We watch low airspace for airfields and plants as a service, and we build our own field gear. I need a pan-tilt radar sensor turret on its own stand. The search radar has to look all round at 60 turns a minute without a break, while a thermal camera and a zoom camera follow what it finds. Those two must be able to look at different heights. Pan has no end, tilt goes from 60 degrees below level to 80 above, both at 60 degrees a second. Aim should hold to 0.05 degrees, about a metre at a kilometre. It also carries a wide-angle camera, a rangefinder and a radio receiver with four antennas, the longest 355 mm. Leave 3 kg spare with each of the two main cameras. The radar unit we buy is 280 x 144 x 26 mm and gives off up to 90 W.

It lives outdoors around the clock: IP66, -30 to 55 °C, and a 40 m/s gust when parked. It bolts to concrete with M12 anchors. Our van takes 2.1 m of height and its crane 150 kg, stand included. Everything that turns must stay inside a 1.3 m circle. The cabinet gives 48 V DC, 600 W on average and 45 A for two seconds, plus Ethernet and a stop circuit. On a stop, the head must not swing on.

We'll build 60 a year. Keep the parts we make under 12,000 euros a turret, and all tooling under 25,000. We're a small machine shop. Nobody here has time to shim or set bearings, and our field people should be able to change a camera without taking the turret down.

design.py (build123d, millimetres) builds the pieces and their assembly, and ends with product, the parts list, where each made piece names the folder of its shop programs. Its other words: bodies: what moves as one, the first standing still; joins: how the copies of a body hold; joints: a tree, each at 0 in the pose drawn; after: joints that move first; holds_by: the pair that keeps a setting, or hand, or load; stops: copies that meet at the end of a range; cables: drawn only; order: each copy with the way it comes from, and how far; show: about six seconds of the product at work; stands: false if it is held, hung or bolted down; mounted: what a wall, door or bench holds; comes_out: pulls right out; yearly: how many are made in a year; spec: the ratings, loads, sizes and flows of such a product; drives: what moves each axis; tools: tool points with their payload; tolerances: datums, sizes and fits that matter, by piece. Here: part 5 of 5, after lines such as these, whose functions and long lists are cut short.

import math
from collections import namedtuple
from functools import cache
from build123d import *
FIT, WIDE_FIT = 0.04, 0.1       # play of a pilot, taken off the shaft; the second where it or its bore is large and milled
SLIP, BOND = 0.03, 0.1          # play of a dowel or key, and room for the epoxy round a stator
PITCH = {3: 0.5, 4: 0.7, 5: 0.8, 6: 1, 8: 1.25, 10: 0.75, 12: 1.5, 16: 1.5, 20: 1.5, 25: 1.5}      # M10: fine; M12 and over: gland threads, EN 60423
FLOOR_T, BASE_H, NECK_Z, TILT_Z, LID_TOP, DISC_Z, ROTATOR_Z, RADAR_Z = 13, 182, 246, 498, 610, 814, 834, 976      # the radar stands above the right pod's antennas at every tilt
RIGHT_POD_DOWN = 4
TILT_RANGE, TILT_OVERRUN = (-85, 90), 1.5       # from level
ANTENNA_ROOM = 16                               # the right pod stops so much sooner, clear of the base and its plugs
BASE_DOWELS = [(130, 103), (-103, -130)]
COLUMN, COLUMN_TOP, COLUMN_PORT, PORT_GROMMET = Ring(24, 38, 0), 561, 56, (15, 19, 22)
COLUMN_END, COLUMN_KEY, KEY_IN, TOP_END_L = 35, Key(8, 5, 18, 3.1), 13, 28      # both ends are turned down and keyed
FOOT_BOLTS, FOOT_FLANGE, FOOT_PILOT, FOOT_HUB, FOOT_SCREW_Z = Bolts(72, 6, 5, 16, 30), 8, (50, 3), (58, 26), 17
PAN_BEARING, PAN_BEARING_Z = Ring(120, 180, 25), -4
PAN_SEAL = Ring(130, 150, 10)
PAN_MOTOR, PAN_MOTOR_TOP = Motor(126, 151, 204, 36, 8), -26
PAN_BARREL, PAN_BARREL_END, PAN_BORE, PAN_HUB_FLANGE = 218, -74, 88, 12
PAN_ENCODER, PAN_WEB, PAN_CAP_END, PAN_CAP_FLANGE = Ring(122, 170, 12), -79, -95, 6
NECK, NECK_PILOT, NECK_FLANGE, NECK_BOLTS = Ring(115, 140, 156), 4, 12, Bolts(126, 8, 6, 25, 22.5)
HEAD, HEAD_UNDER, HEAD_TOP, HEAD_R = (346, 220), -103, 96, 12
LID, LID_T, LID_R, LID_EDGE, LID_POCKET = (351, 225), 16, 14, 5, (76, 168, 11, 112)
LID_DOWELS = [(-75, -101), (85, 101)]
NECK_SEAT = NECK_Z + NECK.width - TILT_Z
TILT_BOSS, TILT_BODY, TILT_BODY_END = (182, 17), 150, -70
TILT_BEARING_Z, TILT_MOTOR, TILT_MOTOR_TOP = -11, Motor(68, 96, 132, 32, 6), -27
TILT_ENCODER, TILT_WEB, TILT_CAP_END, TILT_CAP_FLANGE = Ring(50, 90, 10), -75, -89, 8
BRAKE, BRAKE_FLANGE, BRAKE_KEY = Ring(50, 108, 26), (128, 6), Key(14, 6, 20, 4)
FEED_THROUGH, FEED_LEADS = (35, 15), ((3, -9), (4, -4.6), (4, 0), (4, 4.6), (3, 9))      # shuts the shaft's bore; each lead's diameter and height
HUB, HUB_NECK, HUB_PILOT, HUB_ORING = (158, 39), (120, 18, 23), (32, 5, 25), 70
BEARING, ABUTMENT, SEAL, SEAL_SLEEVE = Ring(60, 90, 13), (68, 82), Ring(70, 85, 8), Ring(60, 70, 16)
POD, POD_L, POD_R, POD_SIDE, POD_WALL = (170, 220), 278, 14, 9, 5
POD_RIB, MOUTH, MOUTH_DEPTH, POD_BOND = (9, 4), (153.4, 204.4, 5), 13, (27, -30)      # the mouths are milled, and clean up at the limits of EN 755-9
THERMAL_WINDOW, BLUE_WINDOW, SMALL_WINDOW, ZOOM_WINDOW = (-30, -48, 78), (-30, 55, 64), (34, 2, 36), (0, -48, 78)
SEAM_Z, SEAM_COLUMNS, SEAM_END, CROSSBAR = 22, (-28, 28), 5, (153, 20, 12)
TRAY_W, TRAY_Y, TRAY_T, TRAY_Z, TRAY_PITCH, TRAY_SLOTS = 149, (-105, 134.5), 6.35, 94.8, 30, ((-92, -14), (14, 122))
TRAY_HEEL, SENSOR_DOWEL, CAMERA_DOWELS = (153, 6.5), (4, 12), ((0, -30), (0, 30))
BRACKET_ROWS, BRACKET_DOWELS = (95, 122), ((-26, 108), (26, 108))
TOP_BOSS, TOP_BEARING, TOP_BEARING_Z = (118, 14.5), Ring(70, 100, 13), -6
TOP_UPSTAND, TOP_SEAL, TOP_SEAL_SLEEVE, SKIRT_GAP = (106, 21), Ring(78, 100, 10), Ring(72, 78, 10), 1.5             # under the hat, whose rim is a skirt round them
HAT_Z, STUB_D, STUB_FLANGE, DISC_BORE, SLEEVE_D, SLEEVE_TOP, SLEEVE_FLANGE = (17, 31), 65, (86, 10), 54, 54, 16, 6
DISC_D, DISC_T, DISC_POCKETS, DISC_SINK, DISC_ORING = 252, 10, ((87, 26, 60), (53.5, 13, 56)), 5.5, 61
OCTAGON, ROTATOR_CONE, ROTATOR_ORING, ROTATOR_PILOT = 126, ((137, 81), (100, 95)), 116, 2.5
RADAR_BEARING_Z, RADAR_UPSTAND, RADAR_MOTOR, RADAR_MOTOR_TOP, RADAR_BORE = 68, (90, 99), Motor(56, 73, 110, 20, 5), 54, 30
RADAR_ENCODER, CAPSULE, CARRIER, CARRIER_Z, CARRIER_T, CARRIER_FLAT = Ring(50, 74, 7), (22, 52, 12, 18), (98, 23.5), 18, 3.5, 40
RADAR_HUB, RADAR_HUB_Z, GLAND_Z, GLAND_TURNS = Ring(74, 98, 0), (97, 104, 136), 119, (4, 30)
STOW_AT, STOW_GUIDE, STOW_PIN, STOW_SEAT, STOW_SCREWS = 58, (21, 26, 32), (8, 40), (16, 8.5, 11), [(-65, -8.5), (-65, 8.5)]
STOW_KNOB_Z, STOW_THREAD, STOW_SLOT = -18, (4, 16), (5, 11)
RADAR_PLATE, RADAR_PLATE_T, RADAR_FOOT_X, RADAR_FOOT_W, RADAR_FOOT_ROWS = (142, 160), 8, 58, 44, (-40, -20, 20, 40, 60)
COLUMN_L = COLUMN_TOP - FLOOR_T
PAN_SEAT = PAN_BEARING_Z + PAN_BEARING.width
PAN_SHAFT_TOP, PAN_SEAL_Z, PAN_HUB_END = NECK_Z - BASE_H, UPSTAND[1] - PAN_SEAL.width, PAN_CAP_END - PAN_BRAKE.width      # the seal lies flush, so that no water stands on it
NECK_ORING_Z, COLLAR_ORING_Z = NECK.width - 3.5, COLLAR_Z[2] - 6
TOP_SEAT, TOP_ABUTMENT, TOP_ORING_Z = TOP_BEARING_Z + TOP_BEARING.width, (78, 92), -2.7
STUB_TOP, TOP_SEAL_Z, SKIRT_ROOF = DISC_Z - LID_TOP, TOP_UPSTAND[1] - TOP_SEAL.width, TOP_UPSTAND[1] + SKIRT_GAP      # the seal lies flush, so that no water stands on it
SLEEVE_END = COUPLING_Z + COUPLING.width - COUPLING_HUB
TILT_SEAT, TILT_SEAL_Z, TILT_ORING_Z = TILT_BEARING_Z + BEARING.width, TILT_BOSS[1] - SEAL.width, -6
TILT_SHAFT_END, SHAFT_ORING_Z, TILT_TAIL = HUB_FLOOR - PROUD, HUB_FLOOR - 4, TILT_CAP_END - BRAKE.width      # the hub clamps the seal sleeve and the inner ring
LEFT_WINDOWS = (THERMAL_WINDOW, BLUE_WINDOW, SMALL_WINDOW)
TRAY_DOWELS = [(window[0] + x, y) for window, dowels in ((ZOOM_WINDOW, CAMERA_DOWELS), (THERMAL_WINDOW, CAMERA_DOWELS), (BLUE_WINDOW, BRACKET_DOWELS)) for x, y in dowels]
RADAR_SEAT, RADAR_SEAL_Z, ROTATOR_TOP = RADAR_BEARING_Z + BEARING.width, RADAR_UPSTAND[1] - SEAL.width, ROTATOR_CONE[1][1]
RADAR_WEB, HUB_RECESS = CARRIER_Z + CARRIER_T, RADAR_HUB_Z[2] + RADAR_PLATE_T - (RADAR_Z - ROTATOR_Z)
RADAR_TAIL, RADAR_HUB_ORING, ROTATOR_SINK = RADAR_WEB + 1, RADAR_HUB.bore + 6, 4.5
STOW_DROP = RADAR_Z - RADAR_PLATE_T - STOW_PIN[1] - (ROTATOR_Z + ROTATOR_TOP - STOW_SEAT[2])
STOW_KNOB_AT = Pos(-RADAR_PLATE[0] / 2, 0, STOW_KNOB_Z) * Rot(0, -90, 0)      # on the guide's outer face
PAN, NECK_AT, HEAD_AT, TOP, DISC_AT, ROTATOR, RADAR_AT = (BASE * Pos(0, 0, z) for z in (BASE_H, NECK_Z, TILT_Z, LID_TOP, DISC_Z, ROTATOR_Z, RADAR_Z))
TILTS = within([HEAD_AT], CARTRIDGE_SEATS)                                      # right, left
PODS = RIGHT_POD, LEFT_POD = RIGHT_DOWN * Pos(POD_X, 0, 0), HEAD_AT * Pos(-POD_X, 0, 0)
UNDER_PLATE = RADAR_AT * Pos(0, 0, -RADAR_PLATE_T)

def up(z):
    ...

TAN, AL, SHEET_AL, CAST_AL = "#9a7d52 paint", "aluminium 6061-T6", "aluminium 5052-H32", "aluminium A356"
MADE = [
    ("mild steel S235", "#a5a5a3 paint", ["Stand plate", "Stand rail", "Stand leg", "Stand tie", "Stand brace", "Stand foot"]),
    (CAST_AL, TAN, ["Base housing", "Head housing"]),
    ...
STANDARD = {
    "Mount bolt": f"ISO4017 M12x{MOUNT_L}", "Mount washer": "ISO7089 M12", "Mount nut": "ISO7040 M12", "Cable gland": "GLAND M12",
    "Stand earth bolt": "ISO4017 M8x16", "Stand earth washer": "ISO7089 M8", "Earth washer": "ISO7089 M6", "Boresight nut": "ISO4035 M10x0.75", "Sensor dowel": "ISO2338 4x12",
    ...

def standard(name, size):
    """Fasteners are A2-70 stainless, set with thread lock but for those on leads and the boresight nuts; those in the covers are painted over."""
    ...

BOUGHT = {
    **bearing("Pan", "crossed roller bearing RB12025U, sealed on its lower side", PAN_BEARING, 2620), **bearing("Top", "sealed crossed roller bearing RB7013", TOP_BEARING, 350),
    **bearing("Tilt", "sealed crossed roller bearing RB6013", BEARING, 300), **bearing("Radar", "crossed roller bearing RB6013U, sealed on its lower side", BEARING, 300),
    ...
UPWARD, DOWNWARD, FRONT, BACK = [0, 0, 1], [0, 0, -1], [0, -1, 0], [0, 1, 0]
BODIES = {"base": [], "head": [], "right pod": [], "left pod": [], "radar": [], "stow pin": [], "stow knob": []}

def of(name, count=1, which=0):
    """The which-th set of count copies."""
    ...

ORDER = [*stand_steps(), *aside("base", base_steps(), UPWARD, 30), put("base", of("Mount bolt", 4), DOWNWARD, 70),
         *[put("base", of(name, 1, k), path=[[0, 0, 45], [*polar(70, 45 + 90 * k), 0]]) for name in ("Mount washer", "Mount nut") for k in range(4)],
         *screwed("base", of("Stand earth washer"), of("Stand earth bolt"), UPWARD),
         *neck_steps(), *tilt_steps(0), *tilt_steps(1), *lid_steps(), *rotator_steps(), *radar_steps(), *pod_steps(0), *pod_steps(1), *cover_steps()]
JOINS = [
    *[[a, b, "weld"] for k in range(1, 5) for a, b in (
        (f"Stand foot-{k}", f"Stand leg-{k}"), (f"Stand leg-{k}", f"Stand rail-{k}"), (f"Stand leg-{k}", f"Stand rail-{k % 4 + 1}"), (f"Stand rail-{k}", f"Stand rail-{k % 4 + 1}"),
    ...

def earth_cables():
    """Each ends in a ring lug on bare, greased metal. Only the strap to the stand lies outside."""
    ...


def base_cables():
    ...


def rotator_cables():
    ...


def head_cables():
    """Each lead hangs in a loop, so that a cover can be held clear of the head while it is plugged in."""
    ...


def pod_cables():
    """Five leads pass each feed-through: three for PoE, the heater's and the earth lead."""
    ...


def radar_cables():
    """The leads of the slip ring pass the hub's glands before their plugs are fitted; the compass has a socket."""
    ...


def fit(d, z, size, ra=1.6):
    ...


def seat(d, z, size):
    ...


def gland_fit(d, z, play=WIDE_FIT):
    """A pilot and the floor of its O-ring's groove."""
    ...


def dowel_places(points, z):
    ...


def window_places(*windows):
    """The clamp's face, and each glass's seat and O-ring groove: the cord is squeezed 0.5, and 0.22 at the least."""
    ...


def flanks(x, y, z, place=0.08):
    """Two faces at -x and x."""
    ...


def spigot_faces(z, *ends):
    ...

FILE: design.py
TOLERANCES = {name: {"general": "ISO 2768-mK", "features": features} for name, features in {
    "Base floor": [*dowel_places(BASE_DOWELS, FLOOR_T - 4), fit(FOOT_PILOT[0], FLOOR_T - 2, "H8")],
    "Base housing": [*dowel_places(BASE_DOWELS, FLOOR_T + 4), fit(PAN_BARREL, BASE_H - 5, "H8")],
    "Column foot": [fit(FOOT_PILOT[0] - WIDE_FIT, -1, "h8"), fit(COLUMN_END, 5, "H8")],
    "Column": [*[fit(COLUMN_END - FIT, z, "h8") for z in (KEY_IN, COLUMN_L - KEY_IN)], fit(COLUMN.outer, COLUMN_L / 2, "h11")],      # the main slip ring slides down its shank
    "Pan housing": [seat(PAN_BEARING.outer, PAN_SEAT - 5, "H7"), fit(PAN_BARREL - WIDE_FIT, -5, "h8"), fit(PAN_MOTOR.outer + BOND, PAN_MOTOR_TOP - 5, "H7"),
                    fit(PAN_SEAL.outer, PAN_SEAL_Z + 5, "H8")],
    "Pan shaft": [seat(PAN_BEARING.bore, PAN_SEAT - 5, "js6"), seat(PAN_SEAL.bore, PAN_SEAL_Z, "h9"), fit(PAN_BORE, PAN_SEAT, "H8")],
    "Pan rotor hub": [fit(PAN_BORE - FIT, -2, "h7"), fit(PAN_MOTOR.bore - FIT, PAN_MOTOR_TOP - 5, "h7"), fit(PAN_ENCODER.bore - FIT, PAN_WEB - 5, "h7")],
    "Pan cap": [fit(PAN_MOTOR.outer + BOND - FIT, PAN_BARREL_END + 1, "h7"), fit(PAN_ENCODER.outer + FIT, PAN_WEB - 5, "H7")],
    "Neck": [fit(PAN_BORE - FIT, -2, "h8"), *gland_fit(NECK.outer, COLLAR_ORING_Z), *gland_fit(NECK.outer, NECK_ORING_Z)],
    "Collar": [fit(NECK.outer, COLLAR_ORING_Z, "H8")],
    "Head housing": [*dowel_places(LID_DOWELS, HEAD_TOP - 4), fit(NECK.outer, NECK_SEAT - 3, "H8"),
                     *[{"at": [i * (HEAD[0] / 2 + TILT_ORING_Z), TILT_BODY / 2, 0], "size": "H8", "ra": 1.6} for i in (-1, 1)]],
    "Head lid": [*dowel_places(LID_DOWELS, 4 - LID_T), fit(TOP_BOSS[0], TOP_ORING_Z, "H8")],
    "Top bearing housing": [seat(TOP_BEARING.outer, TOP_SEAT - 5, "H7"), *gland_fit(TOP_BOSS[0], TOP_ORING_Z), fit(TOP_SEAL.outer, TOP_SEAL_Z + 4, "H8")],
    "Fixed shaft": [seat(TOP_BEARING.bore, TOP_SEAT - 5, "js6"), fit(TOP_SEAL_SLEEVE.bore - FIT, TOP_SEAT + 5, "h7"), fit(SLEEVE_D, 5, "H8"), fit(DISC_BORE - FIT, STUB_TOP + 2, "h8")],
    "Transition sleeve": [fit(SLEEVE_D - FIT, 5, "h8"), fit(COLUMN_END - FIT, SLEEVE_END + KEY_IN, "h8")],
    "Tilt housing": [seat(BEARING.outer, TILT_SEAT - 5, "H7"), fit(TILT_MOTOR.outer + BOND, TILT_MOTOR_TOP - 5, "H7"), *gland_fit(TILT_BODY, TILT_ORING_Z),
                     fit(SEAL.outer, TILT_SEAL_Z + 4, "H8")],
    "Tilt cap": [fit(TILT_MOTOR.outer + BOND - FIT, TILT_BODY_END + 1, "h7"), fit(TILT_ENCODER.outer + FIT, TILT_WEB - 5, "H7")],
    "Tilt shaft": [seat(BEARING.bore, TILT_SEAT - 5, "js6"), *gland_fit(BEARING.bore, SHAFT_ORING_Z, FIT), fit(TILT_MOTOR.bore - FIT, TILT_MOTOR_TOP - 5, "h7"),
                   fit(BRAKE.bore - FIT, TILT_WEB - 5, "h7"), fit(FEED_THROUGH[0], TILT_SHAFT_END - 5, "H9")],
    **{name: [fit(ring.outer, ring.width / 2, "h8", 0.4), seat(ring.bore, ring.width / 2, "H7")] for name, ring in (("Seal sleeve", SEAL_SLEEVE), ("Top seal sleeve", TOP_SEAL_SLEEVE))},
    "Pod hub": [fit(BEARING.bore, SHAFT_ORING_Z, "H8"), fit(HUB_PILOT[0] - FIT, HUB[1] + 2, "h8")],
    "Pod shell": [{"at": [POD_SIDE / 2 - POD[0] / 2, HUB_PILOT[0] / 2, 0], "size": "H8", "ra": 1.6}, {"at": [-POD[0] / 2, 0, HUB_ORING / 2], "place": 0.05},
                  *[face for y in (5 - POD_L / 2, POD_L / 2 - 5) for face in (*flanks(MOUTH[0] / 2, y, 0), *[{"at": [0, y, j * MOUTH[1] / 2], "place": 0.08} for j in (-1, 1)])]],
    "Left front plate": window_places(*LEFT_WINDOWS) + spigot_faces(0, -1, 1),
    "Right front plate": window_places(ZOOM_WINDOW) + spigot_faces(0, -1),
    "Antenna plate": spigot_faces(2 * SEAM_Z, 1),
    "Pod rear plate": spigot_faces(0, -1, 1),
    "Pod crossbar": flanks(CROSSBAR[0] / 2, SEAM_Z, -CROSSBAR[2] / 2),
    "Payload tray": dowel_places(TRAY_DOWELS, 0) + flanks(TRAY_HEEL[0] / 2, TRAY_Y[1] - TRAY_HEEL[1] / 2, 0, 0.1),
    "Rangefinder bracket": dowel_places(BRACKET_DOWELS, 4),
    "Disc": [fit(DISC_BORE, DISC_T / 2, "H8")],
    "Rotator base": [fit(DISC_BORE - WIDE_FIT, -DISC_T - 1.5, "h8"), fit(CARRIER[0] - WIDE_FIT, ROTATOR_PILOT / 2, "h8")],
    "Encoder carrier": [fit(RADAR_MOTOR.outer + BOND - FIT, CARRIER_Z, "h7"), fit(CARRIER[0], 5, "H8"), fit(RADAR_ENCODER.outer + FIT, RADAR_WEB + 1, "H7")],
    "Rotator housing": [seat(BEARING.outer, RADAR_SEAT - 5, "H7"), fit(RADAR_MOTOR.outer + BOND, RADAR_MOTOR_TOP - 5, "H7"), fit(SEAL.outer, RADAR_SEAL_Z + 4, "H8")],
    "Rotator shaft": [seat(BEARING.bore, RADAR_SEAT - 5, "js6"), fit(RADAR_MOTOR.bore - FIT, RADAR_MOTOR_TOP - 5, "h7"), fit(RADAR_ENCODER.bore - FIT, RADAR_TAIL + 3, "h7"),
                      fit(RADAR_BORE, RADAR_SEAT - 3, "H8")],
    "Rotator hub": [fit(RADAR_BORE - FIT, RADAR_SEAT - 2, "h8"), fit(SEAL_SLEEVE.bore - FIT, RADAR_SEAT + 5, "h7"), fit(RADAR_HUB.outer - FIT, RADAR_HUB_Z[2] - 3, "h8")],
    "Radar plate": [fit(RADAR_HUB.outer, HUB_RECESS - RADAR_PLATE_T - 0.5, "H8")],
}.items()}

product = {
    "name": "Pan-tilt radar sensor turret",
    "yearly": 60,
    "pieces": {**{name: {"folder": name.lower().replace(" ", "_"), "material": material, "finish": finish} for material, finish, names in MADE for name in names},
               "Tilt clamp ring": {"folder": "rotator_clamp_ring", "material": AL, "finish": "aluminium"},
               **{name: standard(name, size) for name, size in STANDARD.items()}, **BOUGHT},
    "bodies": BODIES,
    "joins": JOINS,
    "joints": [
        {"name": "pan", "type": "hinge", "on": "base", "moves": "head", "at": list((PAN * up(PAN_SEAT)).position), "axis": UPWARD},
        {"name": "right tilt", "type": "hinge", "on": "head", "moves": "right pod", "at": list(TILTS[0].position), "axis": [-1, 0, 0],
         "range": [TILT_RANGE[0] + ANTENNA_ROOM + RIGHT_POD_DOWN, TILT_RANGE[1] + RIGHT_POD_DOWN]},
        {"name": "left tilt", "type": "hinge", "on": "head", "moves": "left pod", "at": list(TILTS[1].position), "axis": [-1, 0, 0], "range": list(TILT_RANGE)},
        {"name": "radar", "type": "hinge", "on": "base", "moves": "radar", "at": list((ROTATOR * up(RADAR_SEAT)).position), "axis": UPWARD},
        # For transport, with the radar facing front, the pin is let down into the rotator's seat. The knob is screwed into the pin: it lifts it, and clamps it up or down.
        {"name": "stow pin", "type": "slide", "on": "radar", "moves": "stow pin", "at": list((UNDER_PLATE * Pos(-STOW_AT, 0)).position), "axis": UPWARD,
         "range": [-STOW_DROP, 0], "after": {"stow knob": 360}, "holds_by": ["Stow knob-1", "Stow guide-1"]},
        {"name": "stow knob", "type": "screw", "on": "stow pin", "moves": "stow knob", "at": list((UNDER_PLATE * STOW_KNOB_AT).position), "axis": [-1, 0, 0],
         "pitch": PITCH[STOW_THREAD[0]], "range": [0, 10 * 360], "comes_out": True},
    ],
    "stops": [{"joint": "stow pin", "at": 0, "between": ["Stow pin-1", "Radar plate-1"]}, {"joint": "stow pin", "at": -STOW_DROP, "between": ["Stow pin-1", "Rotator housing-1"]}],
    "drives": [
        {"joint": "pan", "by": ["Pan stator-1", "Pan rotor-1"], "rated": 25, "peak": 60, "speed": 60, "brake": True},
        {"joint": "right tilt", "by": ["Tilt stator-1", "Tilt rotor-1"], "rated": 10, "peak": 25, "speed": 60, "brake": True},
        {"joint": "left tilt", "by": ["Tilt stator-2", "Tilt rotor-2"], "rated": 10, "peak": 25, "speed": 60, "brake": True},
        {"joint": "radar", "by": ["Radar stator-1", "Radar rotor-1"], "rated": 3, "peak": 8, "speed": 360},
    ],
    "tools": [{"on": f"Payload tray-{2 * k + 1}", "at": list((pod * up(TRAY_T / 2 - TRAY_Z)).position), "payload_kg": 3} for k, pod in enumerate(PODS)],
    # Rails
    #   48 V inlet     supply socket (45 A) -> main fuse (40 A) -> surge arrester, cores of 6 mm2; 12.5 A on the mean, and 39 A for 2 s with all four motors at their peak
    #   48 V drives    arrester -> contactor 1 -> contactor 2 -> control board. Each coil hangs on its own loop of the stop circuit socket; the board
    #                  precharges the drives through 33 ohms (1.5 A, tap fuse 2 A on contactor 1's output) before contactor 2 closes, and reads the rail
    #                  behind each contactor to find a welded one.
    #                  Blade fuses on the board feed, each with CAN: servo board 1 (pan, 10.6 A at peak, fuse 15 A); boards 2 and 3 (tilt, 8.7 A, each on
    #                  its own fuse of 10 A and its own pair of the main slip ring); board 4 up the column (radar, 6.7 A, fuse 10 A);
    #                  and through a load switch, which is off during the precharge, and the radar slip ring the radar module (1.9 A, fuse 3 A)
    #   48 V sensors   tap fuse (5 A) on contactor 1's input -> control board, 2.1 A -> base converter (0.4 A, fuse 3 A); main slip ring -> PoE switch and
    #                  head converter (1.5 A, fuse 3 A)
    #   Earth          site -> stand earth bolt -> strap of 16 mm2 -> base floor, with both arresters -> two ways of the main slip ring -> head -> each pod;
    #                  floor -> column -> rotator connector -> two ways of the radar slip ring -> rotator hub. Bolted faces are masked, and bond the rest
    #   12 V           base converter -> video tracker, 1.3 A; head converter -> both pod heaters, 2.5 A
    # Each servo board feeds its motor (pan 10 A, tilt 8.3 A, radar 6.7 A at peak) and reads its encoder (5 V); boards 1 to 3 hold their brakes open, 0.6 and 0.4 A.
    # The stop circuit takes the drive rail away: the brakes of pan and tilt close, and the radar stops sending and runs down, braked by its own motor:
    # below 40 V servo board 4 blocks its bridge and lets go of two relays, with their coils in series, whose contacts short the motor's three phases.
    # Ethernet socket -> arrester -> video tracker -> main slip ring -> PoE switch -> three cameras, rangefinder, a spare socket of the right pod and the radio receiver,
    # which has a coaxial lead from each antenna;
    # video tracker -> column -> rotator connector -> radar slip ring -> radar module.
    # The video tracker steers the control board over a serial lead; the radar module feeds and reads the compass, 5 V.
    "cables": [*base_cables(), *rotator_cables(), *head_cables(), *pod_cables(), *radar_cables(), *earth_cables()],
    "order": ORDER,
    "show": [
        {"move": {"radar": 270, "pan": -45, "left tilt": 15, "right tilt": 15 + RIGHT_POD_DOWN}, "seconds": 1.5},
        {"move": {"radar": 630, "pan": 60, "left tilt": 75, "right tilt": 75 + RIGHT_POD_DOWN}, "seconds": 2},
        {"move": {"radar": 990, "pan": 30, "left tilt": -25, "right tilt": RIGHT_POD_DOWN - 25}, "seconds": 2},
        {"move": {"radar": 1080, "pan": 0, "left tilt": 0, "right tilt": 0}, "seconds": 1},
    ],
    "stands": False,
    "mounted": of("Stand foot", 4),
    "spec": {"grams": 122500, "volts": 48, "watts": 600, "ip": 66, "use": "outdoor", "celsius": [-30, 55], "hot": dict.fromkeys(of("Pod heater", 2), 35)},
    "tolerances": TOLERANCES,
}
